**Hand-over note: servo motor for a packaging machine builder**

The customer builds cartoning machines and needs an AC synchronous servo motor for belt-driven feed axes that start and stop all day. They expect 20,000 a year.

**Performance**
- 2.6 N m continuously at 4,500 rpm (1.2 kW), with short peaks of 9.4 N m.
- Rotor inertia no more than 1.3 kg cm².
- 450 N belt pull at the middle of the shaft end; 20,000 hours of bearing life at rated speed.
- No holding brake.

**Their drive, which stays**
- 600 V DC link, 5 A continuous, 15 A peak.
- It reads a two-pole resolver (7 V, 10 kHz) and a KTY84 temperature sensor.

**What it must fit**
- FF100 flange: 96 square, 120 across the corners, spigot 80 j6 and 3 high, four M6 screws with washers on a 100 circle, put in from the motor's side.
- Shaft end 19 k6 × 40, key 6 × 6 × 32, centre thread M6.
- Their cables end in M23 × 1 plugs, six-pole for power and twelve-pole for signals. The fitter must be able to turn each outlet by hand through at least 240°.
- At most 230 mm behind the flange face and 100 mm above the shaft axis, with outlets in any position and transport caps on.
- At most 7 kg.

**Environment**
- Still air at 40 °C, no fan, insulation class F.
- IP64. An IP65 version will follow and should need no new main parts.

**Cost and our shop**
- Factory cost of €150 at most, connectors included.
- We make small industrial motors. Our winding machines need 2 mm clear between finished coils, and final assembly is bench work with hand presses.

---

## What the axis asks of the motor

Three cases size the motor: 2.6 N m at 4,500 rpm without a fan, 9.4 N m for moments, and 450 N across the shaft. Inertia limits the rotor's diameter, and the flange limits the body.

A rotor 36 mm across and 72 mm long has a volume of 73 cm³. The shear at its surface is T/2V: 18 kPa at 2.6 N m and 64 kPa at the peak. As solid steel it would have 0.9 kg cm². A 45 mm rotor of equal volume would have 1.5 kg cm² before its shaft is counted, so it is out.

## A body without a frame

The mounting screws go in from behind, and their 12.5 mm seats on the 100 circle leave a round body no more than 87.5 mm across. A tube with a 4 mm wall would then hold a 79.5 mm core, with under 4 mm of iron behind the slots. That is less than half a tooth, so it would saturate before the teeth do. The tube would also cost a part and a shrink fit, and heat would have to cross the joint.

So the laminations themselves are the body: 94.5 mm across flats, with recessed corners through which a key reaches the mounting screws. Four M6 × 110 screws clamp this stack between two shields. At their radius of 46.6 mm the peak torque is about 200 N, which 1.4 kN of total clamping holds at a friction of 0.15. The screws only pull, because just 1.45 mm of sheet lies outside their holes.

Behind the rear shield, a housing encloses the resolver and a cover closes it. All four are A380 die castings. In iron, the roughly 0.9 kg of castings would gain 1.5 kg and take the motor past 7 kg. At 20,000 a year the dies pay. They ask for draft (0.6° on most outside walls, 1.5° on most cores) and 0.6 mm of stock on the faces that are machined.

## Nine teeth, one coil on each

A distributed winding would cross a pole pitch of about 30 mm at each end, over the other phases. A coil round one 8 mm tooth has short ends, only 5.5 mm high. I take nine teeth and six poles, with three coils in series in each phase. The coils stand 2.2 mm apart, which lets the winding needle through.

Each coil has 60 turns of 0.8 mm wire. I estimate 45 V per 1,000 rpm, so about 200 V at rated speed, which a 600 V link supplies easily. The estimate for 15 A is 9.6 N m; 55 turns would give roughly 8.8 and miss the peak. Rated current is 4.0 A, or 8 A/mm². With 1.2 ohm a phase, half as much again when hot, the copper gives off 3 × 4² × 1.8 = 86 W.

For 600 V, every way through air or over a surface from winding to earthed metal is at least 3 mm. Liners of PET film stand 3 mm out of the core; the aramid paper that must face them for class F isn't in the model yet. End insulators, slot wedges and the wire carrier are moulded in PPS-GF40, which bears the heat of the winding. The carrier keeps the jumpers of the three phases in separate channels. Resin then locks and seals the whole stator.

The core is 144 sheets of 0.5 mm electrical steel from a progressive die. Five plain rings at each end centre the shields. Half-sheared interlocks join the sheets metal to metal and carry earth through the stack.

## The rotor

Twelve crowned NdFeB magnets, 3 mm thick, sit on a stamped core in two rows. Nine slots and six poles cog every 20°, so the rows are staggered by 10°. The sheet's key tab lies 5° off a pole, so one sheet, turned over, serves both rows.

At 4,500 rpm each 9.9 g magnet pulls outward with about 36 N. Adhesive and a 0.3 mm aramid wrap hold it, and 0.5 mm of air remains to the stator. Two turned aluminium rings close the stack and take the balancing holes.

## Belt pull, shaft and bearings

The pull acts 38 mm ahead of the front bearing's middle, and the bearings stand 118 mm apart. The front one carries 450 × 156/118 = 595 N and the rear one 145 N. A 6204, taken at 12.7 kN, lasts (12,700/595)³ million turns, or 36,000 hours. The lighter 6004, below 10 kN, would last about 17,000 and fail.

The C45 shaft bends most at the front bearing: 17.1 N m on 20 mm is 22 MPa. Tripled for notches, that is far below the 250 MPa or so that C45 bears in rotating bending. It is turned, then ground on its seats.

The rear 6202 is fixed, so the shaft's growth runs forward, away from the resolver. A screwed plate clamps its outer ring, which stands 0.2 mm proud of the hub. The front bearing floats against a 90 N wave washer.

## Angle, temperature and cables

The resolver is a bought size 15 unit. Its socket has to stay clear of the clamp screws, so the fitter turns its rotor to electrical zero before the nut is locked, and the stator only trims the setting. A snap-on guard keeps the signal leads off the turning nut.

Both outlets are bought angled M23 units that turn through 270°. They stand 34.5 mm apart lengthwise and 21 mm across, each with its dead sector toward the other. The phase leads are spliced to the coils. The signal leads end in plugs, so the housing comes off with them.

## Keeping splashes out

A 1.5 mm cord in a 1.15 mm groove seals each end of the stack and the housing. Foam squeezed from 1.5 to 1 mm seals the cover, and a rubber ring lies under each outlet. At the shaft, a 0.25 mm gap stands before the front bearing's own lips. The front shield already has a seat for a 20 × 30 × 4 shaft seal, so the IP65 version needs no new casting.

## Built upright on the bench

The wound stator gets its rear shield first, with bearing and clamp plate fitted while the shield is open. It is then guided down over the standing rotor against the pull of the magnets. A sleeve presses the bearing home by its inner ring, so no ball carries the force. This assembly goes down into the front shield, which lies on its flange, and the tie screws follow. Resolver, housing, outlets and cover come last. For service, two screws open the cover and give access to both plugs.

## Check against the brief

- **Continuous torque:** to be tested. I estimate 2.8 N m at 4.0 A, and a winding at about 149 °C at 2.6 N m. That is only 6 K below the class F limit, which counts at the hottest spot, so the test must find that spot.
- **Peak torque:** to be tested. The estimate of 9.6 N m leaves 2 %.
- **Drive:** to be tested. I estimate 4.0 A of the 5 A, but the winding has only about 8 mH, so the current may ripple. Resolver and sensor match the drive's inputs.
- **Inertia:** met, below 1.2 kg cm² of the 1.3 allowed: about 0.3 each for core, magnets and shaft, and under 0.2 for the rest.
- **Belt pull and life:** met for fatigue, at 36,000 hours against 20,000. Grease life in the hot rear bearing is to be tested.
- **Brake:** none, as asked.
- **Flange and shaft end:** met as drawn: 96 square, spigot 80 × 3, holes on 100, shaft end 19 × 40. The 12 mm washers clear the body by only 0.3 mm.
- **Outlets:** 270° each, but either outlet has its whole range only when the other points away. The brief has no such condition, so this stays open until the customer accepts it: the body behind the stack is too short to set the outlets clear of each other.
- **Room:** met in any position, at 209 of 230 mm behind the flange and 90 of 100 mm above the axis, caps on.
- **Mass:** met, within 6.3 of 7 kg.
- **IP64:** to be tested. The shaft relies on the bearing's lips.
- **IP65 version:** the seat is provided; to be tested with its seal.
- **Winding passage:** met, at 2.2 mm where 2 is needed.
- **Bench assembly:** the upright order suits it, but the magnets' pull calls for a guide, yet to be designed, and the press forces have to be worked out.
- **Cost:** not costed yet; a sum against the €150 is due before release. The missing frame, the shared rotor sheet, and the dies and moulds serve it.

design.py (build123d, millimetres) builds the pieces and their assembly, and ends with product, the parts list, where each made piece names the folder of its shop programs. Its other words: bodies: what moves as one, the first standing still; joins: how the copies of a body hold; joints: a tree, each at 0 in the pose drawn; after: joints that move first; holds_by: the pair that keeps a setting, or hand, or load; stops: copies that meet at the end of a range; cables: drawn only; order: each copy with the way it comes from, and how far; show: about six seconds of the product at work; stands: false if it is held, hung or bolted down; mounted: what a wall, door or bench holds; in_place: wound, tied or threaded where it sits; yearly: how many are made in a year; spec: the ratings, loads, sizes and flows of such a product; drives: what moves each axis. Part 1 of 3:

FILE: design.py
"""Self-cooled six-pole AC servo motor, shaft height 48: 2.6 N m at 4500 rpm, resolver, keyed shaft, no brake.

The pieces of the motor are built along their own z, which becomes the product's x (flange face at 0, positive to the rear).
Their x is the product's y, and their y points up, toward the receptacles.
"""

import functools
import math

from build123d import *


# Section of the body: a square whose corners are recessed for the mounting screws, which leaves four lobes
FRAME = 96
AXIS_Z = FRAME / 2
LOBE = 60
EDGE_R = 2.5
RECESS_R = 7.5
FRONT_RECESS_R, FRONT_SCOOP = 6.2, 1.2  # deeper behind the flange, for the screws' heads and washers
SHIELD_INSET = 0.2
STACK_INSET = 0.75

# Die castings
DRAFT = 0.6  # outside walls
CORE_DRAFT, CAST_R = 1.5, 0.8
STOCK = 0.6  # on faces that are machined
LEAD_IN, STEP_CHAMFER = 0.5, 0.3  # of pilots and seats, and of small steps
EDGE_BREAK = 0.4  # bevels that the die forms at the flange's open edges, so that the cuts run out on them without a burr
BEVEL_H, BEVEL_ANGLE = 1.2, 25  # front edge of housing and cover, up to the parting line

# Lengths along the shaft
FRONT_L = 36.5
SHEET = 0.5
END_SHEETS, CORE_SHEETS = 5, 144
STACK_TOLERANCE = 0.3  # stator and rotor are stacked to height, with a sheet more or less as the strip runs thin or thick
CORE_L = CORE_SHEETS * SHEET
REAR_L = 30.5
HOUSING_L = 34.5
FOAM_T, COVER_GAP = 1.5, 1  # the cover's gasket as cut, and squeezed by a third
X_CORE = FRONT_L + END_SHEETS * SHEET
X_CORE_END = X_CORE + CORE_L
X_REAR = X_CORE_END + END_SHEETS * SHEET
X_HOUSING = X_REAR + REAR_L
X_COVER = X_HOUSING + HOUSING_L + COVER_GAP

# Flange: IEC 60072 size FF100, spigot 80 j6
FLANGE_T, FLANGE_CORNER_D, FLANGE_PARTING = 9, 120, 4
MOUNT_PCD, MOUNT_D, MOUNT_SEAT_D, MOUNT_SEAT_DEPTH = 100, 7, 12.5, 0.4  # for M6 screws with ISO 7089 washers
EJECTOR_AT, EJECTOR_D, MARK_DEPTH = (43.5, 34.5), 5.5, 0.3  # marks of the die's ejectors behind the flange
SPIGOT_D, SPIGOT_H, SPIGOT_BORE = 80, 3, 73
FLANGE_POCKET, FLANGE_POCKET_DEPTH = [(45.3, 12, 1.3), (45.3, 34.5, 1.5), (31.5, 27.5, 1.3)], 2.5  # beside each mounting hole

# Front shield inside
FRONT_WEB, FRONT_FLOOR = (5, 8.8), 6  # the web is dished toward the hub
SEAL_SEAT_D, SEAL_SEAT_H, SEAL_HUB_D = 30, 6, 39  # for the shaft seal 20 x 30 x 4 of the IP65 version
SEAL_HUB_BACK = 1.5  # behind the shaft's shoulder, so that a pulley or coupling runs clear
GAP_SEAL_D = 20.5
FRONT_HUB_D, FRONT_HUB_END = 55, 25.5
RIB_T = 3
TIE_CORE_WEB = (19.5, 22.5)  # between the two pins that core a tie screw's boss

# Joints of the shields with the stack
PILOT_D, PILOT_H, PILOT_PLAY = 79, 2, 0.1
SHIELD_WALL, SEAL_INSET, SEAL_LOBE_INSET, SEAL_ROUND_TIE = 5.3, 3, 3.4, 5.4
CORD = 1.5  # of the O-rings
GROOVE_W, GROOVE_DEPTH = 2, 1.15
NIB_L, NIB_GRIP, NIB_H = 1.5, 0.3, 0.7  # nibs hold a stack's seal in its groove, whichever way up
HOUSING_RING_D = 74  # bore of the O-ring
EARTH_PIN_AT, HOUSING_DOWEL_AT = (44.2, -26.2), (39.5, 21)
EARTH_PIN_D, EARTH_PIN_L, EARTH_PIN_IN = 3, 16, 6  # ISO 8752: it clocks a shield, and bites into it and into the bare edges of twenty sheets
EARTH_PIN_WALL, EARTH_PIN_CHAMFER, EARTH_PIN_SLOT = 0.6, 0.6, 0.36
DOWEL_D, DOWEL_L, DOWEL_IN, DOWEL_HOLE = 3, 8, 6, 3.2

# Screws of the body, as they stand in the lobe at +x
TIE_AT, TIE_D, TIE_L, TIE_SEAT, TIE_ROOM = (42.5, -19), 6, 110, 23, 5.7  # they only pull: the narrow edge of the sheets beside them carries no shear
HOUSING_SCREW_AT, HOUSING_SCREW_L, HOUSING_SEAT, HOUSING_SCREW_ROOM = (43.3, 25), 30, 23, 4.3
COVER_SCREW_AT, COVER_SCREW_D, COVER_SCREW_L, COVER_SEAT, COVER_SCREW_ROOM = (42.5, -24), 5, 14, 5.5, 5
PITCH = {3: 0.5, 4: 0.7, 5: 0.8, 6: 1}
CLEARANCE = {3: 3.4, 4: 4.5, 5: 5.5, 6: 6.6}
SOCKET_HEADS = {3: (5.5, 2.5), 4: (7, 3), 5: (8.5, 4), 6: (10, 5)}  # head and key of ISO 4762
PAN_HEADS = {3: (5.6, 2.4), 4: (8, 3.1)}  # head and its height of ISO 7045
CORE_STOCK = 0.5  # by which a cored hole is narrower than its drill
TIE_THREAD, HOUSING_THREAD, COVER_THREAD, PAD_THREAD, SMALL_THREAD = 12, 8.5, 10, 5.6, 8.5

# Bearings (bore, outside, width, outside of the inner ring)
FRONT_BEARING, REAR_BEARING = (20, 47, 14, 28.6), (15, 35, 11, 21.4)  # 6204-2RS and 6202-2Z
BALL_SHARE, BALL_PLAY = 0.3, 0.02  # a ball's diameter, as a share of outside less bore
WAVE_OD, WAVE_ID, WAVE_T, WAVE_HIGH, WAVE_PRESS = 46.6, 39.2, 0.6, 2.2, 0.2  # free height 3.9: presses with 90 N, and 74 to 106 over the stack's tolerance
X_FRONT_BEARING = FRONT_WEB[1] + WAVE_HIGH
REAR_BEARING_Z = 17  # in the rear shield
X_REAR_BEARING = X_REAR + REAR_BEARING_Z
SQUEEZE = 0.2  # by which a clamped ring stands proud of its seat: more than its width may lack

# Rear shield inside
REAR_WEB = 26.5
REAR_HUB_D, SHOULDER_D = 44, 29
BOSS_R, BOSS_D, BOSS_TOP = 22.5, 8, 34  # six bosses round the hub
PLATE_ANGLES, CLAMP_ANGLES = (30, 150, 270), (90, 210, 330)
HOUSING_PILOT_D, HOUSING_PILOT_BORE = 72, 68
SCREW_BOSS, SCREW_BOSS_FROM = (36.2, 17.8), 18.5  # inner corner of the boss round a housing screw
PAD_RIB_W, PAD_RIB_Y = 7.4, 39.8  # under a receptacle's screws
EARTH_R, EARTH_ANGLE, EARTH_SEAT, EARTH_BOSS_W = 31.5, 30, 19, 8.6
EARTH_SCREW_L, EARTH_THREAD, LOCK_WASHER = 8, 7.6, (7.6, 1.5, 0.9)  # DIN 127 B: outside, width and thickness of its section
LUG_T, LUG_BARREL, LUG_END, LUG_TURN = 0.75, 3.3, 11, 105
SOCKET_HOLE_D = 7  # in the web, for the sensor's socket
PLATE_D, PLATE_T, PLATE_SCREW_L = 53, 3, 20
PEG_D, PEG_H, PEG_HOLE_D, PEG_HOLE_DEPTH = 3, 1.7, 3.2, 2.2  # two pegs centre and clock the clamp plate

# Housing and cover
HOUSING_WALL, COVER_BOSS_R, COVER_STOP_R = 3.7, 7.2, 3.9
COVER_CORE_AT, COVER_CORE_D, COVER_CORE_L = (41.5, -23.5), 6.5, 20  # the pin that cores a cover screw's boss from the front
COVER_T, COVER_EDGE_R, COVER_DRAFT = 9, 1.2, 2
CROWN_H, CROWN_W, CROWN_FOOT_W, CROWN_SPAN = 3, 63, 70, 92
CREASE_Y, CREASE_W, CREASE_DEPTH = -8, 1.6, 0.6  # a groove across the crown
EAR_INSET, EAR_FROM = 1, -22  # the side steps in at each screw's ear
LIP_D, LIP_BORE, LIP_H, COVER_ROOM = 78.4, 71, 3, (6, 8)

# Stator: 9 teeth, 3 coils a phase in star. 60 turns of 0.8 give 45 V per 1000 rpm, 1.2 ohm a phase, 3.1 N m at 4.5 A and 9.6 N m at 15 A;
TURNS, WIRE_D = 60, 0.8  # 0.884 at most over the enamel: they fill 61 % of a coil side's 60 mm2
TEETH, FIRST_TOOTH = 9, 50
BORE_D, TOOTH_W, TIP_BACK, SLOT_MOUTH, SLOT_R = 37.6, 8, 20, 3.2, 0.5
SLOT_FLOOR, FLOOR_TILT, FLOOR_R = 35.9, 7, 5  # the floor has two facets, each tilted toward its tooth
LOCK_AT, LOCK_D, LOCK_H, LOCK_GRIP = (40.3, 13), 3, 0.3, 0.02  # half-sheared interlocks: their bare flanks join and earth every sheet
CREEPAGE = 3  # the least way from the winding to earthed metal, for a 600 V link
LINER_T, LINER_R, LINER_LIP = 0.25, 0.3, 1.9
LINER_L = CORE_L + 2 * CREEPAGE
INSULATOR_T, WIRE_BEND_R = CREEPAGE + STACK_TOLERANCE, 2 * WIRE_D  # beside the liner's cuff, and the edges that the wire is bent over
CAP_H = INSULATOR_T + WIRE_BEND_R
INSULATOR_BORE, INSULATOR_D, CAP_SKIN = 38.4, 74.7, 2
FENCE_T, GUIDE_W = 1.15, 12.8  # the walls that hold the coil ends
COIL_FROM, COIL_TO, COIL_GAP, COIL_END = 22.6, 35.3, 2.2, 5.5  # the gap between two coils lets the winding needle through
GUIDE_H, FENCE_H = CAP_H + COIL_END + 0.4, CAP_H + COIL_END + 2
WEDGE_T, WEDGE_FIN, WEDGE_PLAY = 0.95, 1.6, 0.2
WEDGE_L = CORE_L + 2 * CAP_H
X_COIL_END, X_CARRIER = X_CORE_END + CAP_H + COIL_END, X_CORE_END + GUIDE_H

# Wire carrier on the rear coil ends: a channel for each phase's jumpers, a trough for the splices, and a tube for the sensor
CARRIER_T, CHANNEL_W, CHANNEL_WALL, CHANNEL_H, CARRIER_COLLAR_H = 1.2, 1.3, 1.1, 2.3, 4
TRACKS, TROUGH_R, TERMINAL_ANGLE, PASSAGE_W = (23.2, 25.6, 34.4), 30, 5, 2.6  # a wire bends in its passage
CARRIER_LUG_W, CARRIER_LUG_H = 2.6, 2  # between the guides
GATE_FLAT, GATE_FLAT_SPAN = 1, 30  # a flat on the rim keeps the gate's vestige off the insulator's fence
STAR_SPLICE_SIZE, LEAD_SPLICE_SIZE, SPLICE_L, SPLICE_ANGLE = (4.4, 3.4), (3.8, 3), 9, 14  # a splice lies so far beside its tooth
SENSOR_SLOT, SENSOR_R, SENSOR_D, SENSOR_L, SENSOR_SINK = 4, 30.2, 3.2, 12, 4.3  # its tip lies between two coil ends
TUBE_D, TUBE_BORE, TUBE_H = 6, 3.7, 16
SOCKET_D, SOCKET_L, SOCKET_SHANK_L = 5.6, 9, 3
SENSOR_PLUG_SIZE, RESOLVER_PLUG_SIZE, PLUG_IN = (2.4, 3.8, 11), (4, 6.4, 11), 5
X_TROUGH, X_SOCKET = X_CARRIER + CARRIER_T, X_CARRIER + TUBE_H

# Rotor: 6 poles, north and south by turns, in two rows that are staggered by half a cogging period
POLES, STAGGER = 6, 10
CORE_D, CORE_BORE, RIDGE_W, RIDGE_H = 30, 22.1, 1, 0.6
TAB_W, TAB_H = 3.95, 1.2
MAGNET_T, MAGNET_EDGE, MAGNET_SPAN = 3, 1.2, 55
MAGNET_PLAY = 0.3  # at each end, for the tolerances of magnet and stack
MAGNET_L = CORE_L / 2 - 2 * MAGNET_PLAY
ROTOR_D = CORE_D + 2 * MAGNET_T
WRAP_T, RING_T = 0.3, 4

# Shaft: end to DIN 748, 19 k6 x 40, centre thread DIN 332 M6, key DIN 6885 A 6 x 6 x 32
K_FIT = 0.008  # middle of k5 and k6
SHAFT_END_D, SHAFT_END_L, CENTRE_THREAD = 19, 40, 16
KEY_W, KEY_L, KEY_DEPTH, KEY_FIT = 6, 32, 3.5, 0.025  # the keyway is P9
COLLAR_D, CORE_SEAT_D, RING_PRESS, NECK_D = 26, 22, 0.06, 19.2  # half of the press is left at 130 C
FRONT_RING_BORE = 23  # wider than the core's seat, which it passes freely
SHOULDER_EASE = (0.1, 1)  # a slim lead-in for the front bearing leaves the shoulder its face
TAB_WAY_W, TAB_WAY_DEPTH = 4, 1.3
CLIP_GROOVE_D, CLIP_GROOVE_W, CLIP_T = 14.3, 1.1, 1  # DIN 471 15 x 1
TAIL_D, TAIL_PLAY, TAIL_PITCH, RELIEF_D, RELIEF_W = 10, 0.02, 1, 8.4, 2

# Resolver, size 15
RESOLVER_D, RESOLVER_L, RESOLVER_BORE, RESOLVER_ROTOR_D, RESOLVER_ROTOR_L = 36.83, 16, 22, 21.4, 17.5
RESOLVER_LIP, RESOLVER_GROOVE_D, RESOLVER_GROOVE_W = 2.5, 34, 1.6
RESOLVER_PLAY = 0.02
HEADER_R, HEADER_ANGLE, HEADER_Z, HEADER_SIZE = 23.6, 60, 6, (6, 8.4, 8)  # its keyed socket, which opens to the rear
RESOLVER_SEAT = RESOLVER_LIP - SQUEEZE
X_RESOLVER = X_REAR + BOSS_TOP - RESOLVER_SEAT
X_NUT = X_RESOLVER + RESOLVER_ROTOR_L
NUT_AF, NUT_H = 16, 8.4  # ISO 4032
X_SHAFT_TAIL = X_NUT + 10
CLAMP_D, CLAMP_T, CLAMP_FLAT, CLAMP_SCREW_L = 10.4, 1.2, 3.8, 8
GUARD_SKIRT, GUARD_H, GUARD_TOP_D, GUARD_WALL = 5, 19.5, 25, 1.2
FINGER_ANGLES, FINGER_W, FINGER_SLOT, FINGER_BARB = (0, 120, 240), 9, 4, 0.5  # of the guard
SHUT_OFF = 3  # lean of the slots' sides, along which the mould's halves shut on each other
FINGER_CATCH = RESOLVER_LIP + RESOLVER_GROOVE_W + GUARD_SKIRT - RESOLVER_L - 0.2
BEAD, BEAD_RAMP, BEAD_PLAY = 0.15, 20, 0.1  # snap beads of the caps, for the crest of M23 x 1 6g: on and off with about 35 N

# Receptacles: M23 x 1, angled, on 28 square bases; places are (x, y) in the product
POWER_AT, POWER_TURN = (130, -9), -23
SIGNAL_AT, SIGNAL_TURN = (164.5, 12), 0
PAD_TOP, PAD_W = 48.2, 29
LEAD_HOLE_D, LEAD_DEPTH = 16, 9
GROMMET_T, GROMMET_GRIP, GROMMET_FLANGE_D = 4.5, 0.4, 18.6
POWER_GROMMET_BORE, SIGNAL_GROMMET_BORE = 10, 11  # crimped pins, plugs and spare length slide through
GASKET_D, GASKET_BORE, GASKET_T = 23.4, 19, 1
GASKET_SEAT_D, GASKET_SEAT_DEPTH = 25, 0.8  # squeezes the gasket by a fifth when the base lies on its pad
BASE_Z = AXIS_Z + PAD_TOP
BASE_W, BASE_R, BASE_HOLES, BASE_LEDGE, BASE_H, BASE_SCREW_L = 28, 2.5, 22.6, 5.3, 13.1, 10
BASE_HOLE_D = 3.2
NECK_OD, HOOD_D, BARREL_Z, HOOD_TOP, HOOD_TAIL, HOOD_END = 24, 26, 27.3, 41.1, -15, 22
THREAD_D, THREAD_FROM, MOUTH, BARREL_BORE, ELBOW_BORE = 23, 26.5, 40, 20.5, 17
NECK_TOP, HOOD_SCREW_AT, HOOD_SCREW_HEAD = 33.3, (-11.3, 0), 5
HOOD_SCREW_D, HOOD_SCREW_L, HOOD_THREAD = 2.5, 12, 6
POWER_NOSE_D, POWER_NOSE_L, COLLAR_AF = 21.8, 6, 22
HOOD_FLUTES = [((-4, 6.6, 14.2), (0, 8.2, 12)), ((-6, 10.5, 10.3), (-2, 10.2, 10)), ((-6, 12.1, 8.1), (-2, 11.8, 7.9))]  # tail, and start of the straight run
FLUTE_D, FLUTE_END = 2, 20
SEAM_AT, SEAM_D = (10.3, -8), 0.5
INSERT_FROM, INSERT_T, PIN_SHOULDER_L = 19, 9, 6
SHROUD_L, EARTH_LEAD = 9, 2  # each power pin's barrel lies 5 deep in its own chamber; the earth pin makes first and breaks last
SWIVEL, DEAD_SECTOR_AT, STOP_LUG = 270, 33, 20  # the dead sector faces the other receptacle
SPIGOT_FOOT, SWIVEL_D, SWIVEL_COLLAR_D, SWIVEL_PLAY = 4, 21, 23, 0.1  # inside the unit
POWER_PINS = [(0, 0), (-5.2, 1.7), (0, 5.5), (5.2, 1.7), (-3.2, -4.4), (3.2, -4.4)]  # PE, U, V, W and two for a brake
POWER_PIN_D, SIGNAL_PIN_D, PIN_TAIL = (2, 3), (1, 2), 4  # contact and shoulder
CAP_D, CAP_WALL = 25.3, 1.2
POWER_CAP_L, POWER_RIM_D, POWER_RIM_L, FLUTES = 22.5, 27.8, 6.5, 24
SIGNAL_CAP_L, SIGNAL_RIM_D, SIGNAL_RIM_L = 20, 29, 4

# Wiring
JUMPER_D, LEAD_D, SIGNAL_D = 1.1, 1.6, 0.9
LANES, X_OUT, X_HOME, LOOP_END = (35, 33, 31, 29), 127.5, 131.5, 210  # U, PE, V and W lie side by side in a hairpin in the rear shield
SIGNAL_LOOP_R, X_SIGNAL_LOOP, SIGNAL_PITCH = 28, 172, 1.5  # the signal leads go once round the resolver's guard

# Rating label
LABEL_X, LABEL_SIZE, LABEL_T = 60, (28, 41), 0.15

UP = (Align.CENTER, Align.CENTER, Align.MIN)
DOWN = (Align.CENTER, Align.CENTER, Align.MAX)


def turned(x, y, angle):
    c, s = math.cos(math.radians(angle)), math.sin(math.radians(angle))
    return x * c - y * s, x * s + y * c


def swung(corners, angle):
    return [(*turned(x, y, angle), *rest) for x, y, *rest in corners]


def around(corners, count):
    return [c for k in range(count) for c in swung(corners, 360 * k / count)]


def mirrored(corners):
    return [(x, -y, *rest) for x, y, *rest in corners[::-1]]


def both_sides(corners):
    return corners + mirrored(corners)


def on_circle(radius, angles):
    return [turned(radius, 0, a) for a in angles]


def lean(height, angle=CORE_DRAFT):
    return height * math.tan(math.radians(angle))


def figure(corners, plane=Plane.XY):
    """A sketch through corners (x, y) or (x, y, radius)."""
    with BuildSketch(plane) as sketch:
        with BuildLine():
            FilletPolyline([c[:2] for c in corners], radius=[c[2] if len(c) > 2 else 0 for c in corners], close=True)
        make_face()
    return sketch.sketch


def half_section(corners):
    """A sketch to revolve about z, through corners (r, z) or (r, z, radius)."""
    return figure(corners, Plane.XZ)


def drafted(sketch, amount, angle):
    """A prism along z that narrows away from its sketch; at a negative angle it widens."""
    with BuildPart() as prism:
        extrude(sketch, amount, dir=(0, 0, 1))
        walls = [f for f in prism.faces() if abs(f.normal_at().Z) < 0.01]
        draft(walls, level(sketch.bounding_box().min.Z), angle * math.copysign(1, amount))
    return prism.part


def cast_room(corners, mouth, floor, angle=CORE_DRAFT):
    """What a core of the die leaves free: drafted, and rounded at its floor."""
    with BuildPart() as core:
        add(drafted(figure(corners, level(mouth)), floor - mouth, angle))
        fillet(core.edges().filter_by_position(Axis.Z, floor - 0.01, floor + 0.01), CAST_R)
    return core.part


def level(z):
    return Plane.XY.offset(z)


def bores(places, d, depth, plane):
    """Flat-bottomed holes from a plane, against its normal."""
    with BuildPart() as holes:
        with BuildSketch(plane):
            with Locations(*places):
                Circle(d / 2)
        extrude(amount=-depth)
    return holes.part


def drill_depth(d, thread):
    return thread + 1.6 * PITCH[d]


def tapped(places, d, thread, plane):
    """Blind tapped holes: the thread at its major diameter, and the tap drill's room below it."""
    with BuildPart() as holes:
        add(bores(places, d, thread, plane))
        add(bores(places, d - PITCH[d], drill_depth(d, thread), plane))
    return holes.part


def dowel_seat(plane, place):
    """Reamed, with the drill's room below it."""
    with BuildPart() as hole:
        add(bores([place], DOWEL_D, DOWEL_IN, plane))
        add(bores([place], DOWEL_D - 0.2, DOWEL_IN + 0.6, plane))
    return hole.part


def facing_front(z):
    """The plane of a face that looks toward -z; its y is the piece's -y."""
    return Plane((0, 0, z), (1, 0, 0), (0, 0, -1))


def from_front(places):
    return [(x, -y) for x, y in places]


def body_corners(inset=0, recess=RECESS_R, scoop=0):
    side, lobe = FRAME / 2 - inset, LOBE / 2 - inset
    return around([(side, -lobe, EDGE_R - inset), (side, lobe, EDGE_R - inset), (lobe - scoop, lobe - scoop, recess + inset)], 4)


def seal_corners():
    """The middle line of a shield's O-ring: along the wall, and inside the tie screws."""
    side, lobe, boss = FRAME / 2 - SEAL_INSET, LOBE / 2 - SEAL_LOBE_INSET, TIE_AT[0] - SEAL_ROUND_TIE
    bend = TIE_AT[1] + lean(SEAL_ROUND_TIE, 22.5)
    return around([(boss, -lobe, 2.8), (boss, bend, SEAL_ROUND_TIE), (side, bend + side - boss, 6), (side, lobe, 4), (lobe, lobe, 7.5)], 4)


def shield_room_corners():
    """The room for the coil ends follows the outside; what it leaves of the pilot are eight lugs."""
    side, lobe, (x, y) = FRAME / 2 - SHIELD_WALL, LOBE / 2 - SHIELD_WALL, TIE_AT
    return around([(x - 7.4, -lobe, 2), (x - 8.1, y + 3.4, 3), (side, y + 11.2, 4), (side, lobe, 2.5), (lobe, lobe, 7.6)], 4)


def housing_room_corners(lobe_wall=HOUSING_WALL):
    """The room in housing and cover follows the outside, round the bosses of their screws."""
    side, lobe, (x, y) = FRAME / 2 - HOUSING_WALL, LOBE / 2 - lobe_wall, SCREW_BOSS
    boss_x, boss_y = COVER_SCREW_AT[0] - COVER_BOSS_R, COVER_SCREW_AT[1] + COVER_BOSS_R
    rest = [(side, y, 2), (x, y, 4), (x, lobe, 2), (lobe, lobe, 5.6)]
    return around([(boss_x, -lobe, 2), (boss_x, boss_y, 4), (side, boss_y, 2), *rest, *swung([(side, -lobe, 2.5), *rest], 90)], 2)


def head_room(at, room):
    """Corners of the notch for a screw's head, open to the side and to the nearer recess."""
    (x, y), way = at, math.copysign(1, at[1])
    corners = [(x - room, y - way * room, room - 1.5), (FRAME / 2 + 4, y - way * room), (FRAME / 2 + 4, way * (LOBE / 2 + 4)), (x - room, way * (LOBE / 2 + 4))]
    return corners if way > 0 else corners[::-1]


def notches(at, room, seat, top, count):
    with BuildPart() as cut:
        for k in range(count):
            add(drafted(figure(swung(head_room(at, room), 360 * k / count), level(top)), seat - top, CORE_DRAFT))
    return cut.part


def cored(places, d, mouth, floor):
    """Tapered holes that the die's pins leave, d across at the mouth."""
    with BuildPart() as holes:
        for place in places:
            with BuildSketch(level(mouth), mode=Mode.PRIVATE) as pin:
                with Locations(place):
                    Circle(d / 2)
            add(drafted(pin.sketch, floor - mouth, CORE_DRAFT))
    return holes.part


def pad(y, start, end):
    """The raised seat of a receptacle, as cast."""
    top, foot = PAD_TOP + STOCK + 0.1, FRAME / 2 - 2
    return drafted(figure([(y - PAD_W / 2, foot), (y + PAD_W / 2, foot), (y + PAD_W / 2, top, 0.6), (y - PAD_W / 2, top, 0.6)], level(start)), end - start, DRAFT)


def pad_ribs(y, floor, mouth):
    """Metal for the blind threads of a receptacle, along the roof of a casting's room."""
    wall = LOBE / 2 - HOUSING_WALL
    with BuildPart() as pair:
        for middle in (y - BASE_HOLES / 2, y + BASE_HOLES / 2):
            left, right, roof = middle - PAD_RIB_W / 2, middle + PAD_RIB_W / 2, FRAME / 2 - 1.5
            flank = [(right, PAD_RIB_Y, 3.4)] if right < wall else [(wall - 1.3, PAD_RIB_Y, 1.5), (wall + 2.5, PAD_RIB_Y - 8)]  # beside a wall it blends into it
            add(drafted(figure([(left, PAD_RIB_Y, 3.4), *flank, (flank[-1][0], roof), (left, roof)], level(floor)), mouth - floor, 1))
    return pair.part


def ribs(angles, inner, outer, foot, height):
    with BuildPart() as webs:
        for angle in angles:
            add(drafted(figure(swung([(inner, -RIB_T / 2), (outer, -RIB_T / 2), (outer, RIB_T / 2), (inner, RIB_T / 2)], angle), level(foot)), height, CORE_DRAFT))
    return webs.part


def pad_plane(at, x0):
    """The machined seat of the receptacle at that place, in a casting that begins at x0."""
    return Plane((at[1], PAD_TOP, at[0] - x0), (0, 0, 1), (0, 1, 0))


def pad_cuts(at, x0):
    with BuildPart() as cut:
        with Locations(pad_plane(at, x0)):
            Box(60, PAD_W + 2, 3, align=UP)
        add(bores([(0, 0)], LEAD_HOLE_D, LEAD_DEPTH, pad_plane(at, x0)))
        add(bores([(0, 0)], GASKET_SEAT_D, GASKET_SEAT_DEPTH, pad_plane(at, x0)))
        add(tapped(BASE_SCREWS, 3, PAD_THREAD, pad_plane(at, x0)))
    return cut.part


def seal_line():
    return figure(seal_corners()).face().outer_wire()


def housing_seal_line():
    return Wire.make_circle((HOUSING_RING_D + CORD) / 2)


def seal_groove(line, face, way):
    """The face groove of an O-ring along its middle line; way: the side on which the metal lies."""
    with BuildPart() as groove:
        with BuildSketch(level(face)):
            add(Face(line.offset_2d(GROOVE_W / 2)))
            add(Face(line.offset_2d(-GROOVE_W / 2)), mode=Mode.SUBTRACT)
        extrude(amount=GROOVE_DEPTH, dir=(0, 0, way))
    return groove.part


def cast_pilot(d, face, height):
    """A pilot on a joint face, with its stock; the height's sign is the side on which it stands."""
    r, stock = d / 2, math.copysign(STOCK, height)
    return half_section([(0, face), (r + 1.8, face), (r + 1.8, face + stock), (r + STOCK, face + stock, CAST_R), (r + STOCK - 0.2, face + height + stock), (0, face + height + stock)])


def round_pilot(d, face, way):
    """What the lathe takes off a joint face that has a pilot; way: the side on which the pilot stands."""
    r, tip = (d - PILOT_PLAY) / 2, face + way * PILOT_H
    return half_section([(r - 4, tip), (r - LEAD_IN, tip), (r, tip - way * LEAD_IN), (r, face), (FRAME, face), (FRAME, tip + way), (r - 4, tip + way)])


TIE_PLACES = around([TIE_AT], 4)
HOUSING_SCREW_PLACES = around([HOUSING_SCREW_AT], 4)
COVER_SCREW_PLACES = around([COVER_SCREW_AT], 2)
MOUNT_PLACES = on_circle(MOUNT_PCD / 2, (45, 135, 225, 315))
PLATE_PLACES = on_circle(BOSS_R, PLATE_ANGLES)
CLAMP_PLACES = on_circle(BOSS_R, CLAMP_ANGLES)
EARTH_PLACE = turned(EARTH_R, 0, EARTH_ANGLE)
PEG_PLACES = CLAMP_PLACES[:2]
LOCK_PLACES = around([LOCK_AT], 4)
BASE_SCREWS = around([(BASE_HOLES / 2, BASE_HOLES / 2)], 4)
SIGNAL_PINS = on_circle(6.4, range(10, 370, 40)) + on_circle(2.4, (90, 210, 330))
TOOTH_ANGLES = [FIRST_TOOTH + 360 * k / TEETH for k in range(TEETH)]
HALF_PITCH = 180 / TEETH
SLOT_ANGLES = [a + HALF_PITCH for a in TOOTH_ANGLES]
SENSOR_ANGLE = SLOT_ANGLES[SENSOR_SLOT]
SENSOR_PLACE = turned(SENSOR_R, 0, SENSOR_ANGLE)


# ---------------------------------------------------------------- castings


@functools.cache
def front_shield_casting():
    joint, tip, (web_front, web_back) = FRONT_L + STOCK, FRONT_L + PILOT_H + STOCK, FRONT_WEB
    seat, hub, nose, dish = FRONT_BEARING[1] / 2 - 0.4, FRONT_HUB_D / 2, -SPIGOT_H - STOCK, web_back - FRONT_FLOOR
    bevel, mouth_r = EDGE_BREAK + STOCK, MOUNT_D / 2 + EDGE_BREAK
    with BuildPart() as casting:
        with BuildSketch(level(FLANGE_PARTING)) as flange:
            Rectangle(FRAME, FRAME)
            Circle(FLANGE_CORNER_D / 2, mode=Mode.INTERSECT)
            fillet(flange.vertices(), EDGE_R)
        extrude(amount=FLANGE_T - FLANGE_PARTING, taper=CORE_DRAFT)
        add(drafted(flange.sketch, -FLANGE_PARTING - STOCK, CORE_DRAFT))
        chamfer(casting.edges().group_by(Axis.Z)[0], bevel)
        add(drafted(figure(body_corners(SHIELD_INSET, FRONT_RECESS_R - SHIELD_INSET, FRONT_SCOOP), level(FLANGE_T)), joint - FLANGE_T, DRAFT))
        # Spigot and pilot
        revolve(cast_pilot(SPIGOT_D, 0, -SPIGOT_H), Axis.Z)
        revolve(cast_pilot(PILOT_D, FRONT_L, PILOT_H), Axis.Z)
        # Room for the coil ends, with the bearing's hub and its ribs
        add(cast_room(shield_room_corners(), tip, FRONT_FLOOR), mode=Mode.SUBTRACT)
        revolve(half_section([
            (0, FRONT_FLOOR), (SPIGOT_BORE / 2 - 1, FRONT_FLOOR), (hub + 0.5, web_back, 2), (hub, FRONT_HUB_END + STOCK, 0.8), (seat, FRONT_HUB_END + STOCK),
            (seat - 0.3, web_back + STOCK, 0.8), (0, web_back + STOCK)]), Axis.Z)
        add(ribs((0, 90, 180, 270), hub - 1, FRAME / 2 - 3, FRONT_FLOOR - 1, 15))
        # Hollow behind the spigot, with the hub of the shaft seal
        revolve(half_section([
            (0, nose), (SPIGOT_BORE / 2 + bevel, nose), (SPIGOT_BORE / 2, nose + bevel), (SPIGOT_BORE / 2 - 0.4, web_front - dish, 2), (hub, web_front, 5),
            (SEAL_HUB_D / 2 + 0.3, web_front, 1.5), (SEAL_HUB_D / 2, SEAL_HUB_BACK + EDGE_BREAK), (SEAL_HUB_D / 2 - bevel, SEAL_HUB_BACK - STOCK),
            (SEAL_SEAT_D / 2 - 0.3, SEAL_HUB_BACK - STOCK), (SEAL_SEAT_D / 2 - 0.6, SEAL_SEAT_H - STOCK, 0.8), (0, SEAL_SEAT_H - STOCK)]), Axis.Z, mode=Mode.SUBTRACT)
        with Locations((0, 0, SEAL_SEAT_H - STOCK)):
            Cone(GAP_SEAL_D / 2 - 0.6, GAP_SEAL_D / 2 - 0.4, web_back - SEAL_SEAT_H + 2 * STOCK, align=UP, mode=Mode.SUBTRACT)
        # Pockets in the flange face, and cored holes
        for angle in (0, 90, 180, 270):
            for pocket in (FLANGE_POCKET, mirrored(FLANGE_POCKET)):
                add(cast_room(swung(pocket, angle), -STOCK, FLANGE_POCKET_DEPTH, 6), mode=Mode.SUBTRACT)
        add(cored(TIE_PLACES, TIE_D - PITCH[TIE_D] - CORE_STOCK, joint, TIE_CORE_WEB[1]), mode=Mode.SUBTRACT)
        add(cored(TIE_PLACES, TIE_D, -STOCK, TIE_CORE_WEB[0]), mode=Mode.SUBTRACT)
        for mouth in (-STOCK, FLANGE_T):
            add(cored(MOUNT_PLACES, MOUNT_D - CORE_STOCK, mouth, FLANGE_PARTING), mode=Mode.SUBTRACT)
        # Seats of the mounting screws, and ejector marks
        x, y = EJECTOR_AT
        add(bores(around([(x, y), (y, x)], 4), EJECTOR_D, MARK_DEPTH, level(FLANGE_T)), mode=Mode.SUBTRACT)
        add(bores(MOUNT_PLACES, MOUNT_SEAT_D, MOUNT_SEAT_DEPTH, level(FLANGE_T)), mode=Mode.SUBTRACT)
        # Both mouths of each mounting hole are countersunk
        for plane, r in ((facing_front(-STOCK), mouth_r + STOCK), (level(FLANGE_T - MOUNT_SEAT_DEPTH), mouth_r)):
            with Locations(plane), Locations(*MOUNT_PLACES):
                Cone(0, r, r, align=DOWN, mode=Mode.SUBTRACT)
    return casting.part


def make_front_shield():
    spigot, seat, seal, gap = SPIGOT_D / 2, FRONT_BEARING[1] / 2, SEAL_SEAT_D / 2, GAP_SEAL_D / 2
    with BuildPart() as shield:
        add(front_shield_casting())
        revolve(round_pilot(PILOT_D, FRONT_L, 1), Axis.Z, mode=Mode.SUBTRACT)
        # Flange face and spigot
        revolve(half_section([(spigot - 6, -SPIGOT_H - 1), (FRAME, -SPIGOT_H - 1), (FRAME, 0), (spigot, 0), (spigot, LEAD_IN - SPIGOT_H), (spigot - LEAD_IN, -SPIGOT_H), (spigot - 6, -SPIGOT_H)]), Axis.Z, mode=Mode.SUBTRACT)
        # Seal seat, gap seal and bearing seat, H7
        revolve(half_section([
            (0, 0), (SEAL_HUB_D / 2 + 2, 0), (SEAL_HUB_D / 2 + 2, SEAL_HUB_BACK), (seal + LEAD_IN, SEAL_HUB_BACK), (seal, SEAL_HUB_BACK + LEAD_IN), (seal, SEAL_SEAT_H), (gap, SEAL_SEAT_H), (gap, FRONT_WEB[1]),
            (seat, FRONT_WEB[1]), (seat, FRONT_HUB_END - LEAD_IN), (seat + LEAD_IN, FRONT_HUB_END), (FRONT_HUB_D / 2 + 2, FRONT_HUB_END), (FRONT_HUB_D / 2 + 2, FRONT_HUB_END + 1), (0, FRONT_HUB_END + 1)]), Axis.Z, mode=Mode.SUBTRACT)
        add(seal_groove(seal_line(), FRONT_L, -1), mode=Mode.SUBTRACT)
        add(bores(MOUNT_PLACES, MOUNT_D, FLANGE_T, level(FLANGE_T)), mode=Mode.SUBTRACT)
        add(tapped(TIE_PLACES, TIE_D, TIE_THREAD, level(FRONT_L)), mode=Mode.SUBTRACT)
        add(bores([EARTH_PIN_AT], EARTH_PIN_D, EARTH_PIN_IN, level(FRONT_L)), mode=Mode.SUBTRACT)
    return shield.part


@functools.cache
def rear_shield_casting():
    joint, tip, hub_face, top = REAR_L + STOCK, -PILOT_H - STOCK, REAR_BEARING_Z - STOCK, BOSS_TOP + STOCK
    seat, floor = REAR_BEARING[1] / 2 - 0.4, REAR_BEARING_Z + REAR_BEARING[2] - STOCK
    with BuildPart() as casting:
        add(drafted(figure(body_corners(SHIELD_INSET), level(-STOCK)), joint + STOCK, DRAFT))
        add(pad(POWER_AT[1], -STOCK, joint))
        revolve(cast_pilot(PILOT_D, 0, -PILOT_H), Axis.Z)
        # Pilot ring for the housing, and the web inside it
        revolve(cast_pilot(HOUSING_PILOT_D, REAR_L, PILOT_H), Axis.Z)
        revolve(half_section([(0, REAR_L), (HOUSING_PILOT_BORE / 2 - 0.2, REAR_L, 0.8), (HOUSING_PILOT_BORE / 2, joint + PILOT_H), (0, joint + PILOT_H)]), Axis.Z, mode=Mode.SUBTRACT)
        # Room for the coil ends, with bosses for the screws of housing and receptacle
        add(cast_room(shield_room_corners(), tip, REAR_WEB), mode=Mode.SUBTRACT)
        (x, y), side, lobe = SCREW_BOSS, FRAME / 2 - 2, LOBE / 2 - 2
        for angle in (0, 90, 180, 270):
            add(drafted(figure(swung([(x, y, 4), (side, y), (side, lobe), (x, lobe)], angle), level(REAR_WEB + 1)), SCREW_BOSS_FROM - REAR_WEB - 1, CORE_DRAFT))
        add(pad_ribs(POWER_AT[1], REAR_L, -STOCK))
        # Hub with its six bosses, to both sides of the web
        with BuildSketch(level(REAR_WEB + 1), mode=Mode.PRIVATE) as hub:
            Circle(REAR_HUB_D / 2)
            with Locations(*PLATE_PLACES, *CLAMP_PLACES):
                Circle(BOSS_D / 2)
            fillet(hub.vertices().filter_by(lambda v: abs(math.hypot(v.X, v.Y) - REAR_HUB_D / 2) < 0.01 and abs(v.Y) > 0.1), 1.5)
        add(drafted(hub.sketch, hub_face - REAR_WEB - 1, CORE_DRAFT))
        add(drafted(hub.sketch, top - REAR_WEB - 1, CORE_DRAFT))
        add(ribs(PLATE_ANGLES, BOSS_R, FRAME / 2 - 2, REAR_WEB + 1, -8))
        earth = both_sides([(REAR_HUB_D / 2 - 2, -EARTH_BOSS_W / 2), (EARTH_R + EARTH_BOSS_W / 2, -EARTH_BOSS_W / 2, 4)])
        add(drafted(figure(swung(earth, EARTH_ANGLE), level(REAR_WEB + 1)), EARTH_SEAT - REAR_WEB - 1, CORE_DRAFT))
        revolve(half_section([
            (0, hub_face), (seat, hub_face), (seat - 0.3, floor, 0.8), (SHOULDER_D / 2 - 0.4, floor), (SHOULDER_D / 2 - 0.6, top - RESOLVER_SEAT),
            (RESOLVER_D / 2 - 0.6, top - RESOLVER_SEAT, 0.8), (RESOLVER_D / 2 - 0.4, top), (0, top)]), Axis.Z, mode=Mode.SUBTRACT)
        add(notches(TIE_AT, TIE_ROOM, TIE_SEAT, joint, 4), mode=Mode.SUBTRACT)
        add(cored(TIE_PLACES, CLEARANCE[TIE_D] - CORE_STOCK, TIE_SEAT, -STOCK), mode=Mode.SUBTRACT)
        add(cored(HOUSING_SCREW_PLACES, 4 - PITCH[4] - CORE_STOCK, joint, REAR_L - HOUSING_THREAD + 1), mode=Mode.SUBTRACT)
    return casting.part


def make_rear_shield():
    seat, shoulder, resolver = REAR_BEARING[1] / 2, SHOULDER_D / 2, (RESOLVER_D + RESOLVER_PLAY) / 2
    hub_face, floor, clear = REAR_BEARING_Z + SQUEEZE, REAR_BEARING_Z + REAR_BEARING[2], BOSS_R + BOSS_D / 2 + 0.3
    with BuildPart() as shield:
        add(rear_shield_casting())
        revolve(round_pilot(PILOT_D, 0, -1), Axis.Z, mode=Mode.SUBTRACT)
        revolve(round_pilot(HOUSING_PILOT_D, REAR_L, 1), Axis.Z, mode=Mode.SUBTRACT)
        # Bearing seat and resolver seat, H7
        revolve(half_section([
            (0, hub_face - 1), (clear, hub_face - 1), (clear, hub_face), (seat + LEAD_IN, hub_face), (seat, hub_face + LEAD_IN), (seat, floor), (shoulder, floor), (shoulder, BOSS_TOP - RESOLVER_SEAT),
            (resolver, BOSS_TOP - RESOLVER_SEAT), (resolver, BOSS_TOP - STEP_CHAMFER), (resolver + STEP_CHAMFER, BOSS_TOP), (clear, BOSS_TOP), (clear, BOSS_TOP + 1), (0, BOSS_TOP + 1)]), Axis.Z, mode=Mode.SUBTRACT)
        add(seal_groove(seal_line(), 0, 1), mode=Mode.SUBTRACT)
        add(seal_groove(housing_seal_line(), REAR_L, -1), mode=Mode.SUBTRACT)
        add(bores(TIE_PLACES, CLEARANCE[TIE_D], TIE_SEAT, level(TIE_SEAT)), mode=Mode.SUBTRACT)
        add(bores(PLATE_PLACES, CLEARANCE[3], BOSS_TOP - REAR_BEARING_Z, level(BOSS_TOP)), mode=Mode.SUBTRACT)
        add(bores([SENSOR_PLACE], SOCKET_HOLE_D, REAR_L + PILOT_H - REAR_WEB, level(REAR_L + PILOT_H)), mode=Mode.SUBTRACT)
        add(tapped(CLAMP_PLACES, 3, SMALL_THREAD, level(BOSS_TOP)), mode=Mode.SUBTRACT)
        add(tapped(HOUSING_SCREW_PLACES, 4, HOUSING_THREAD, level(REAR_L)), mode=Mode.SUBTRACT)
        add(tapped(from_front([EARTH_PLACE]), 4, EARTH_THREAD, facing_front(EARTH_SEAT)), mode=Mode.SUBTRACT)
        add(dowel_seat(level(REAR_L), HOUSING_DOWEL_AT), mode=Mode.SUBTRACT)
        add(bores(from_front([EARTH_PIN_AT]), EARTH_PIN_D, EARTH_PIN_IN, facing_front(0)), mode=Mode.SUBTRACT)
        add(bores(from_front(PEG_PLACES), PEG_HOLE_D, PEG_HOLE_DEPTH, facing_front(hub_face)), mode=Mode.SUBTRACT)
        add(pad_cuts(POWER_AT, X_REAR), mode=Mode.SUBTRACT)
    return shield.part


def bevelled_body(length, angle):
    """The outside of housing and cover: widest at the parting line, just behind the front face."""
    outline = figure(body_corners(), level(BEVEL_H))
    with BuildPart() as body:
        add(drafted(outline, length - BEVEL_H, angle))
        add(drafted(outline, -BEVEL_H - STOCK, BEVEL_ANGLE))
    return body.part


@functools.cache
def housing_casting():
    back, stop = HOUSING_L + STOCK, HOUSING_L + COVER_GAP + STOCK
    with BuildPart() as casting:
        add(bevelled_body(stop, DRAFT))
        add(bores([(0, 0)], 2 * FRAME, COVER_GAP, level(stop)) - notches(COVER_SCREW_AT, COVER_STOP_R + STOCK / 2, stop, back, 2), mode=Mode.SUBTRACT)
        add(pad(SIGNAL_AT[1], BEVEL_H, back))
        add(cast_room(housing_room_corners(), back, HOUSING_WALL), mode=Mode.SUBTRACT)
        add(pad_ribs(SIGNAL_AT[1], BEVEL_H, back))
        with Locations((0, 0, -STOCK)):
            Cone(HOUSING_PILOT_D / 2 - 0.6, HOUSING_PILOT_D / 2 - 0.4, HOUSING_WALL + STOCK, align=UP, mode=Mode.SUBTRACT)
        add(notches(HOUSING_SCREW_AT, HOUSING_SCREW_ROOM, HOUSING_SEAT, back, 4), mode=Mode.SUBTRACT)
        for mouth, floor in ((HOUSING_SEAT, HOUSING_SEAT / 2 + 1), (-STOCK, HOUSING_SEAT / 2 - 1)):
            add(cored(HOUSING_SCREW_PLACES, CLEARANCE[4] - CORE_STOCK, mouth, floor), mode=Mode.SUBTRACT)
        add(cored(COVER_SCREW_PLACES, COVER_SCREW_D - PITCH[COVER_SCREW_D] - CORE_STOCK, stop, stop - COVER_THREAD - 1), mode=Mode.SUBTRACT)
        add(cored(around([COVER_CORE_AT], 2), COVER_CORE_D, -STOCK, COVER_CORE_L), mode=Mode.SUBTRACT)
    return casting.part


def make_housing():
    bore = HOUSING_PILOT_D / 2
    with BuildPart() as housing:
        add(housing_casting())
        Box(2 * FRAME, 2 * FRAME, HOUSING_L + COVER_GAP, align=UP, mode=Mode.INTERSECT)
        # The gasket's land; two stops remain, on which the screws draw the cover tight
        with BuildSketch(level(HOUSING_L)):
            Circle(FRAME)
            for angle in (0, 180):
                add(figure(swung(head_room(COVER_SCREW_AT, COVER_STOP_R), angle)), mode=Mode.SUBTRACT)
        extrude(amount=COVER_GAP, mode=Mode.SUBTRACT)
        revolve(half_section([(0, 0), (bore + LEAD_IN, 0), (bore, LEAD_IN), (bore, HOUSING_WALL), (0, HOUSING_WALL)]), Axis.Z, mode=Mode.SUBTRACT)
        add(bores(HOUSING_SCREW_PLACES, CLEARANCE[4], HOUSING_SEAT, level(HOUSING_SEAT)), mode=Mode.SUBTRACT)
        add(tapped(COVER_SCREW_PLACES, COVER_SCREW_D, COVER_THREAD, level(HOUSING_L + COVER_GAP)), mode=Mode.SUBTRACT)
        add(bores(from_front([HOUSING_DOWEL_AT]), DOWEL_HOLE, DOWEL_L - DOWEL_IN + 1, facing_front(0)), mode=Mode.SUBTRACT)
        add(pad_cuts(SIGNAL_AT, X_HOUSING), mode=Mode.SUBTRACT)
    return housing.part


@functools.cache
def cover_casting():
    top, (rim_depth, middle_depth) = COVER_T + CROWN_H, COVER_ROOM
    with BuildPart() as crown:
        with BuildSketch(Plane.YZ):
            with BuildLine():
                ThreePointArc((-CROWN_SPAN / 2, COVER_T), (0, top), (CROWN_SPAN / 2, COVER_T))
                Line((CROWN_SPAN / 2, COVER_T), (-CROWN_SPAN / 2, COVER_T))
            make_face()
        extrude(amount=CROWN_FOOT_W / 2, both=True)
        extrude(figure([(-CROWN_FOOT_W / 2, COVER_T), (CROWN_FOOT_W / 2, COVER_T), (CROWN_W / 2 - 0.6, top + 0.5), (0.6 - CROWN_W / 2, top + 0.5)], Plane.XZ), FRAME / 2, both=True, mode=Mode.INTERSECT)
        add(drafted(figure(body_corners(1.6), level(COVER_T)), 2.5 + 0.6, 15), mode=Mode.INTERSECT)
        floor = top - CREASE_DEPTH
        groove = [(CREASE_Y - CREASE_W / 2, top), (CREASE_Y - CREASE_W / 3, floor), (CREASE_Y + CREASE_W / 3, floor), (CREASE_Y + CREASE_W / 2, top)]
        extrude(figure(groove, Plane.YZ), FRAME / 2, both=True, mode=Mode.SUBTRACT)
    with BuildPart() as casting:
        add(bevelled_body(COVER_T, COVER_DRAFT))
        fillet(casting.edges().group_by(Axis.Z)[-1], COVER_EDGE_R)
        add(crown.part)
        # What the room leaves of the lip are four lugs, which centre the cover in the housing
        revolve(cast_pilot(LIP_D, 0, -LIP_H), Axis.Z)
        add(cast_room(housing_room_corners(SHIELD_WALL), -LIP_H - STOCK, rim_depth, 3), mode=Mode.SUBTRACT)
        revolve(half_section([(0, rim_depth), (LIP_BORE / 2, rim_depth), (LIP_BORE / 4, middle_depth, 60), (0, middle_depth)]), Axis.Z, mode=Mode.SUBTRACT)
        add(cored(HOUSING_SCREW_PLACES, CLEARANCE[4], -STOCK, rim_depth - 1), mode=Mode.SUBTRACT)
        add(notches(COVER_SCREW_AT, COVER_SCREW_ROOM, COVER_SEAT, top, 2), mode=Mode.SUBTRACT)
        side = FRAME / 2 - EAR_INSET
        ear = [(side, -LOBE), (FRAME, -LOBE), (FRAME, EAR_FROM + 2), (side + 2, EAR_FROM + 2), (side, EAR_FROM)]
        for angle in (0, 180):
            for length in (COVER_T, -COVER_T):
                add(drafted(figure(swung(ear, angle), level(BEVEL_H)), length, -COVER_DRAFT), mode=Mode.SUBTRACT)
    return casting.part

def make_cover():
    lip = LIP_D / 2
    with BuildPart() as cover:
        add(cover_casting())
        revolve(half_section([(lip - 4, -LIP_H - 1), (FRAME, -LIP_H - 1), (FRAME, 0), (lip, 0), (lip, LEAD_IN - LIP_H), (lip - LEAD_IN, -LIP_H), (lip - 4, -LIP_H)]), Axis.Z, mode=Mode.SUBTRACT)
        add(bores(COVER_SCREW_PLACES, CLEARANCE[COVER_SCREW_D], COVER_SEAT, level(COVER_SEAT)), mode=Mode.SUBTRACT)
    return cover.part


# ---------------------------------------------------------------- stator


def slot_corners(inset=0, radius=SLOT_R):
    """The corners of a slot that lies along +x: under a tooth's tip, at its root, in the floor's middle, and back by the next tooth."""
    side, floor, slant = TOOTH_W / 2 + inset, SLOT_FLOOR - inset, math.radians(HALF_PITCH - FLOOR_TILT)
    flank = swung([(TIP_BACK + inset, side, radius), ((floor - side * math.sin(slant)) / math.cos(slant), side, radius)], -HALF_PITCH)
    return [*flank, (floor / math.cos(math.radians(FLOOR_TILT)), 0, FLOOR_R - inset), *mirrored(flank)]


def behind_tip(inset, across):
    """In a slot that lies along +x: the x of the place that lies inset behind a tooth's tip, and so far across from the slot's middle."""
    slant = math.radians(HALF_PITCH)
    return (TIP_BACK + inset - across * math.sin(slant)) / math.cos(slant)


def slot_outline(angle):
    mouth = [(BORE_D / 2 - 2, -SLOT_MOUTH / 2, 0.3), (behind_tip(0, SLOT_MOUTH / 2), -SLOT_MOUTH / 2, 0.3)]
    return swung([*mouth, *slot_corners(), *mirrored(mouth)], angle)


def lamination(bore, slots=()):
    """The interlocks' pegs point to the rear; those of the last sheet stand in the rear shield's room."""
    with BuildPart() as sheet:
        with BuildSketch():
            add(figure(body_corners(STACK_INSET)))
            Circle(bore / 2, mode=Mode.SUBTRACT)
            for angle in slots:
                add(figure(slot_outline(angle)), mode=Mode.SUBTRACT)
            with Locations(*TIE_PLACES):
                Circle(CLEARANCE[TIE_D] / 2, mode=Mode.SUBTRACT)
            with Locations(EARTH_PIN_AT):
                Circle(EARTH_PIN_D / 2, mode=Mode.SUBTRACT)
        extrude(amount=SHEET)
        add(bores(LOCK_PLACES, LOCK_D + LOCK_GRIP, LOCK_H, level(SHEET + LOCK_H)))
        add(bores(LOCK_PLACES, LOCK_D, LOCK_H, level(LOCK_H)), mode=Mode.SUBTRACT)
    return sheet.part


def make_stator_sheet():
    return lamination(BORE_D, SLOT_ANGLES)


def make_end_sheet():
    return lamination(PILOT_D)


def liner_path(inset, radius):
    """A face of the liner, from lip to lip."""
    lip = [turned(TIP_BACK + inset, TOOTH_W / 2 + LINER_LIP, -HALF_PITCH)]
    return [*lip, *slot_corners(inset, radius), *mirrored(lip)]


def make_slot_liner():
    with BuildPart() as liner:
        extrude(figure(liner_path(0, LINER_R + LINER_T) + liner_path(LINER_T, LINER_R)[::-1]), LINER_L, dir=(0, 0, 1))
    return liner.part


def wedge_wing(inset):
    """A corner of the wedge's head, so far behind the liner's lip: across the slot, and outward."""
    return turned(TIP_BACK + LINER_T + inset, TOOTH_W / 2 + LINER_T + WEDGE_PLAY, -HALF_PITCH)[::-1]


def make_slot_wedge():
    """Along y, with z outward from the motor's axis. Its head shuts the slot over the liner's lips, and its fin parts the two phases."""
    fin, top = WEDGE_FIN / 2, SLOT_FLOOR - LINER_T - WEDGE_PLAY
    half = [(-fin, behind_tip(LINER_T, fin)), wedge_wing(0), wedge_wing(WEDGE_T), (-fin, behind_tip(LINER_T + WEDGE_T, fin), 0.3), (lean(top - COIL_FROM, 1) - fin, top)]
    with BuildPart() as wedge:
        extrude(figure(half + [(-x, *rest) for x, *rest in half[::-1]], Plane.XZ), WEDGE_L / 2, both=True)
        # Both ends slope, as a lead-in
        foot, end = wedge_wing(WEDGE_T)[1], WEDGE_L / 2
        extrude(figure([(-end + 0.5, foot - 2), (end - 0.5, foot - 2), (end, foot), (end - 1, top + 1), (1 - end, top + 1), (-end, foot)], Plane.YZ), TOOTH_W, both=True, mode=Mode.INTERSECT)
    return wedge.part


def make_end_insulator():
    """It lies round the liners' cuffs; each tooth has a cap with round edges, and a guide that keeps the turns back from the tooth's tip."""
    rim, fence, half, guide = INSULATOR_D / 2, INSULATOR_D / 2 - FENCE_T, TOOTH_W / 2, COIL_FROM - FENCE_T
    taper = lean(FENCE_H - INSULATOR_T, DRAFT)
    with BuildPart() as caps:
        for angle in TOOTH_ANGLES:
            across = Plane((*turned(guide, 0, angle), 0), (*turned(0, 1, angle), 0), (*turned(1, 0, angle), 0))
            extrude(figure([(-half, CAP_SKIN), (half, CAP_SKIN), (half, CAP_H, WIRE_BEND_R), (-half, CAP_H, WIRE_BEND_R)], across), rim, dir=across.z_dir)
        with Locations((0, 0, INSULATOR_T)):
            Cylinder(rim - FENCE_T / 2, CAP_H, align=UP, mode=Mode.INTERSECT)
    with BuildPart() as insulator:
        with BuildSketch(level(INSULATOR_T), mode=Mode.PRIVATE) as base:
            Circle(rim)
            Circle(INSULATOR_BORE / 2, mode=Mode.SUBTRACT)
            for angle in SLOT_ANGLES:
                add(figure(slot_outline(angle)), mode=Mode.SUBTRACT)
        add(drafted(base.sketch, -INSULATOR_T, 1))
        revolve(half_section([(fence, INSULATOR_T), (rim, INSULATOR_T), (rim - taper, FENCE_H), (fence + taper, FENCE_H)]), Axis.Z)
        add(caps.part)
        for angle in TOOTH_ANGLES:
            wall = both_sides([(guide - 0.05, -GUIDE_W / 2), (COIL_FROM, -GUIDE_W / 2, 0.5)])
            add(drafted(figure(swung(wall, angle), level(INSULATOR_T)), GUIDE_H - INSULATOR_T, DRAFT))
            pocket = both_sides([(COIL_FROM, CAP_SKIN - half, 1.2), (fence - 1, CAP_SKIN - half, 1.2)])
            add(cast_room(swung(pocket, angle), 0, CAP_H - CAP_SKIN), mode=Mode.SUBTRACT)
    return insulator.part


def make_coil():
    """The turns round a tooth that lies along +x, as one body; it widens with the slot."""
    length, floor, slant = CORE_L + 2 * CAP_H, SLOT_FLOOR - LINER_T - 0.1, HALF_PITCH - FLOOR_TILT
    with BuildPart() as coil:
        for reach in (COIL_FROM, COIL_TO):
            with BuildSketch(Plane.YZ.offset(reach)):
                RectangleRounded(2 * lean(reach, HALF_PITCH) - COIL_GAP / math.cos(math.radians(HALF_PITCH)), length + 2 * COIL_END, COIL_END)
        loft()
        with PolarLocations(floor, 2, -slant, 4 * slant):
            Box(FRAME, FRAME, 2 * length, align=(Align.MIN, Align.CENTER, Align.CENTER), mode=Mode.SUBTRACT)  # the slots' floors
        with BuildSketch(Plane.YZ):
            RectangleRounded(TOOTH_W + 2 * LINER_T, length, WIRE_BEND_R)
        extrude(amount=SLOT_FLOOR, mode=Mode.SUBTRACT)
    return coil.part


def coil_start(tooth):
    """Where a coil's first wire comes through the carrier, as radius and angle: in the trough if it meets a lead, else on the track of its phase."""
    return TROUGH_R if tooth < 3 else TRACKS[tooth % 3], TOOTH_ANGLES[tooth] - TERMINAL_ANGLE


def coil_finish(tooth):
    """The same for its last wire: in the trough if it goes to the star point."""
    return TROUGH_R if tooth >= TEETH - 3 else TRACKS[tooth % 3], TOOTH_ANGLES[tooth] + TERMINAL_ANGLE


def make_wire_carrier():
    """It lies on the guides, inside the fence. A jumper is the unbroken wire from coil to coil, so it comes in by an open slot; loose ends come through holes."""
    step = (CHANNEL_W + CHANNEL_WALL) / 2
    walls = sorted({round(r + side * step, 1) for r in TRACKS for side in (-1, 1)})
    section = [(walls[-1] + CHANNEL_WALL / 2, 0), (walls[0] - CHANNEL_WALL / 2, 0)]
    for r in walls:
        high = CARRIER_COLLAR_H if r == walls[0] else CHANNEL_H  # the collar keeps the leads off the shaft
        foot, top = CHANNEL_WALL / 2, CHANNEL_WALL / 2 - lean(high, 1)
        section += [(r - foot, CARRIER_T)] * (r != walls[0]) + [(r - top, CARRIER_T + high), (r + top, CARRIER_T + high)] + [(r + foot, CARRIER_T)] * (r != walls[-1])
    with BuildPart() as carrier:
        revolve(half_section(section), Axis.Z)
        # The gate's flat lies where the outer channel is empty, and the outer wall stops on both sides of it
        rim = walls[-1] + CHANNEL_WALL / 2
        add(drafted(sector(TRACKS[-1], rim + 1, 90, GATE_FLAT_SPAN, CARRIER_T), CHANNEL_H, -1), mode=Mode.SUBTRACT)
        extrude(figure([(rim - GATE_FLAT, 0), (rim, 0), (rim, CARRIER_T), (rim - GATE_FLAT - lean(CARRIER_T, 1), CARRIER_T)], Plane.YZ), rim, both=True, mode=Mode.SUBTRACT)
        for angle in SLOT_ANGLES[::3]:
            lug = both_sides([(walls[0] - 0.4, -CARRIER_LUG_W / 2), (walls[0] + 0.6, -CARRIER_LUG_W / 2)])
            add(drafted(figure(swung(lug, angle)), -CARRIER_LUG_H, 1))
        with BuildSketch(mode=Mode.PRIVATE) as post:
            with Locations(SENSOR_PLACE):
                Circle(TUBE_D / 2)
        add(drafted(post.sketch, TUBE_H, DRAFT))
        with Locations((*SENSOR_PLACE, TUBE_H)):
            Cone(TUBE_BORE / 2 - lean(TUBE_H, DRAFT), TUBE_BORE / 2, TUBE_H, align=DOWN, mode=Mode.SUBTRACT)
        for r, angle in [end(k) for end in (coil_start, coil_finish) for k in range(TEETH)]:
            inner, outer = (r - JUMPER_D / 2, FRAME / 2) if r > TROUGH_R else (BORE_D / 2, r + JUMPER_D / 2)
            if r == TROUGH_R:
                add(cored(on_circle(r, [angle]), PASSAGE_W, CARRIER_T, 0), mode=Mode.SUBTRACT)
            else:
                add(drafted(figure(swung(both_sides([(inner, -PASSAGE_W / 2, 0.5), (outer, -PASSAGE_W / 2, 0.5)]), angle)), CARRIER_T + CARRIER_COLLAR_H, -1), mode=Mode.SUBTRACT)
    return carrier.part


def sleeved(size):
    """A splice in its flattened shrink sleeve, lying along y."""
    width, height = size
    with BuildPart() as sleeve:
        Box(width, SPLICE_L, height, align=UP)
        fillet(sleeve.edges().filter_by(Axis.Y), 0.4 * height)
    return sleeve.part


def make_star_splice():
    return sleeved(STAR_SPLICE_SIZE)


def make_lead_splice():
    return sleeved(LEAD_SPLICE_SIZE)


def make_temperature_sensor():
    """In its two sleeves, with the tip at z = 0."""
    with BuildPart() as sensor:
        Cylinder(SENSOR_D / 2, SENSOR_L, align=UP)
        fillet(sensor.edges().sort_by(Axis.Z)[0], 0.45 * SENSOR_D)
    return sensor.part


# ---------------------------------------------------------------- rotor

X_COLLAR = X_FRONT_BEARING + FRONT_BEARING[2]
X_CORE_SEAT, X_NECK = X_CORE - RING_T, X_CORE_END + RING_T + LEAD_IN
X_RING_STEP = X_CORE - LEAD_IN
X_CLIP = X_REAR_BEARING + REAR_BEARING[2]
X_RELIEF = X_NUT - LEAD_IN - RELIEF_W
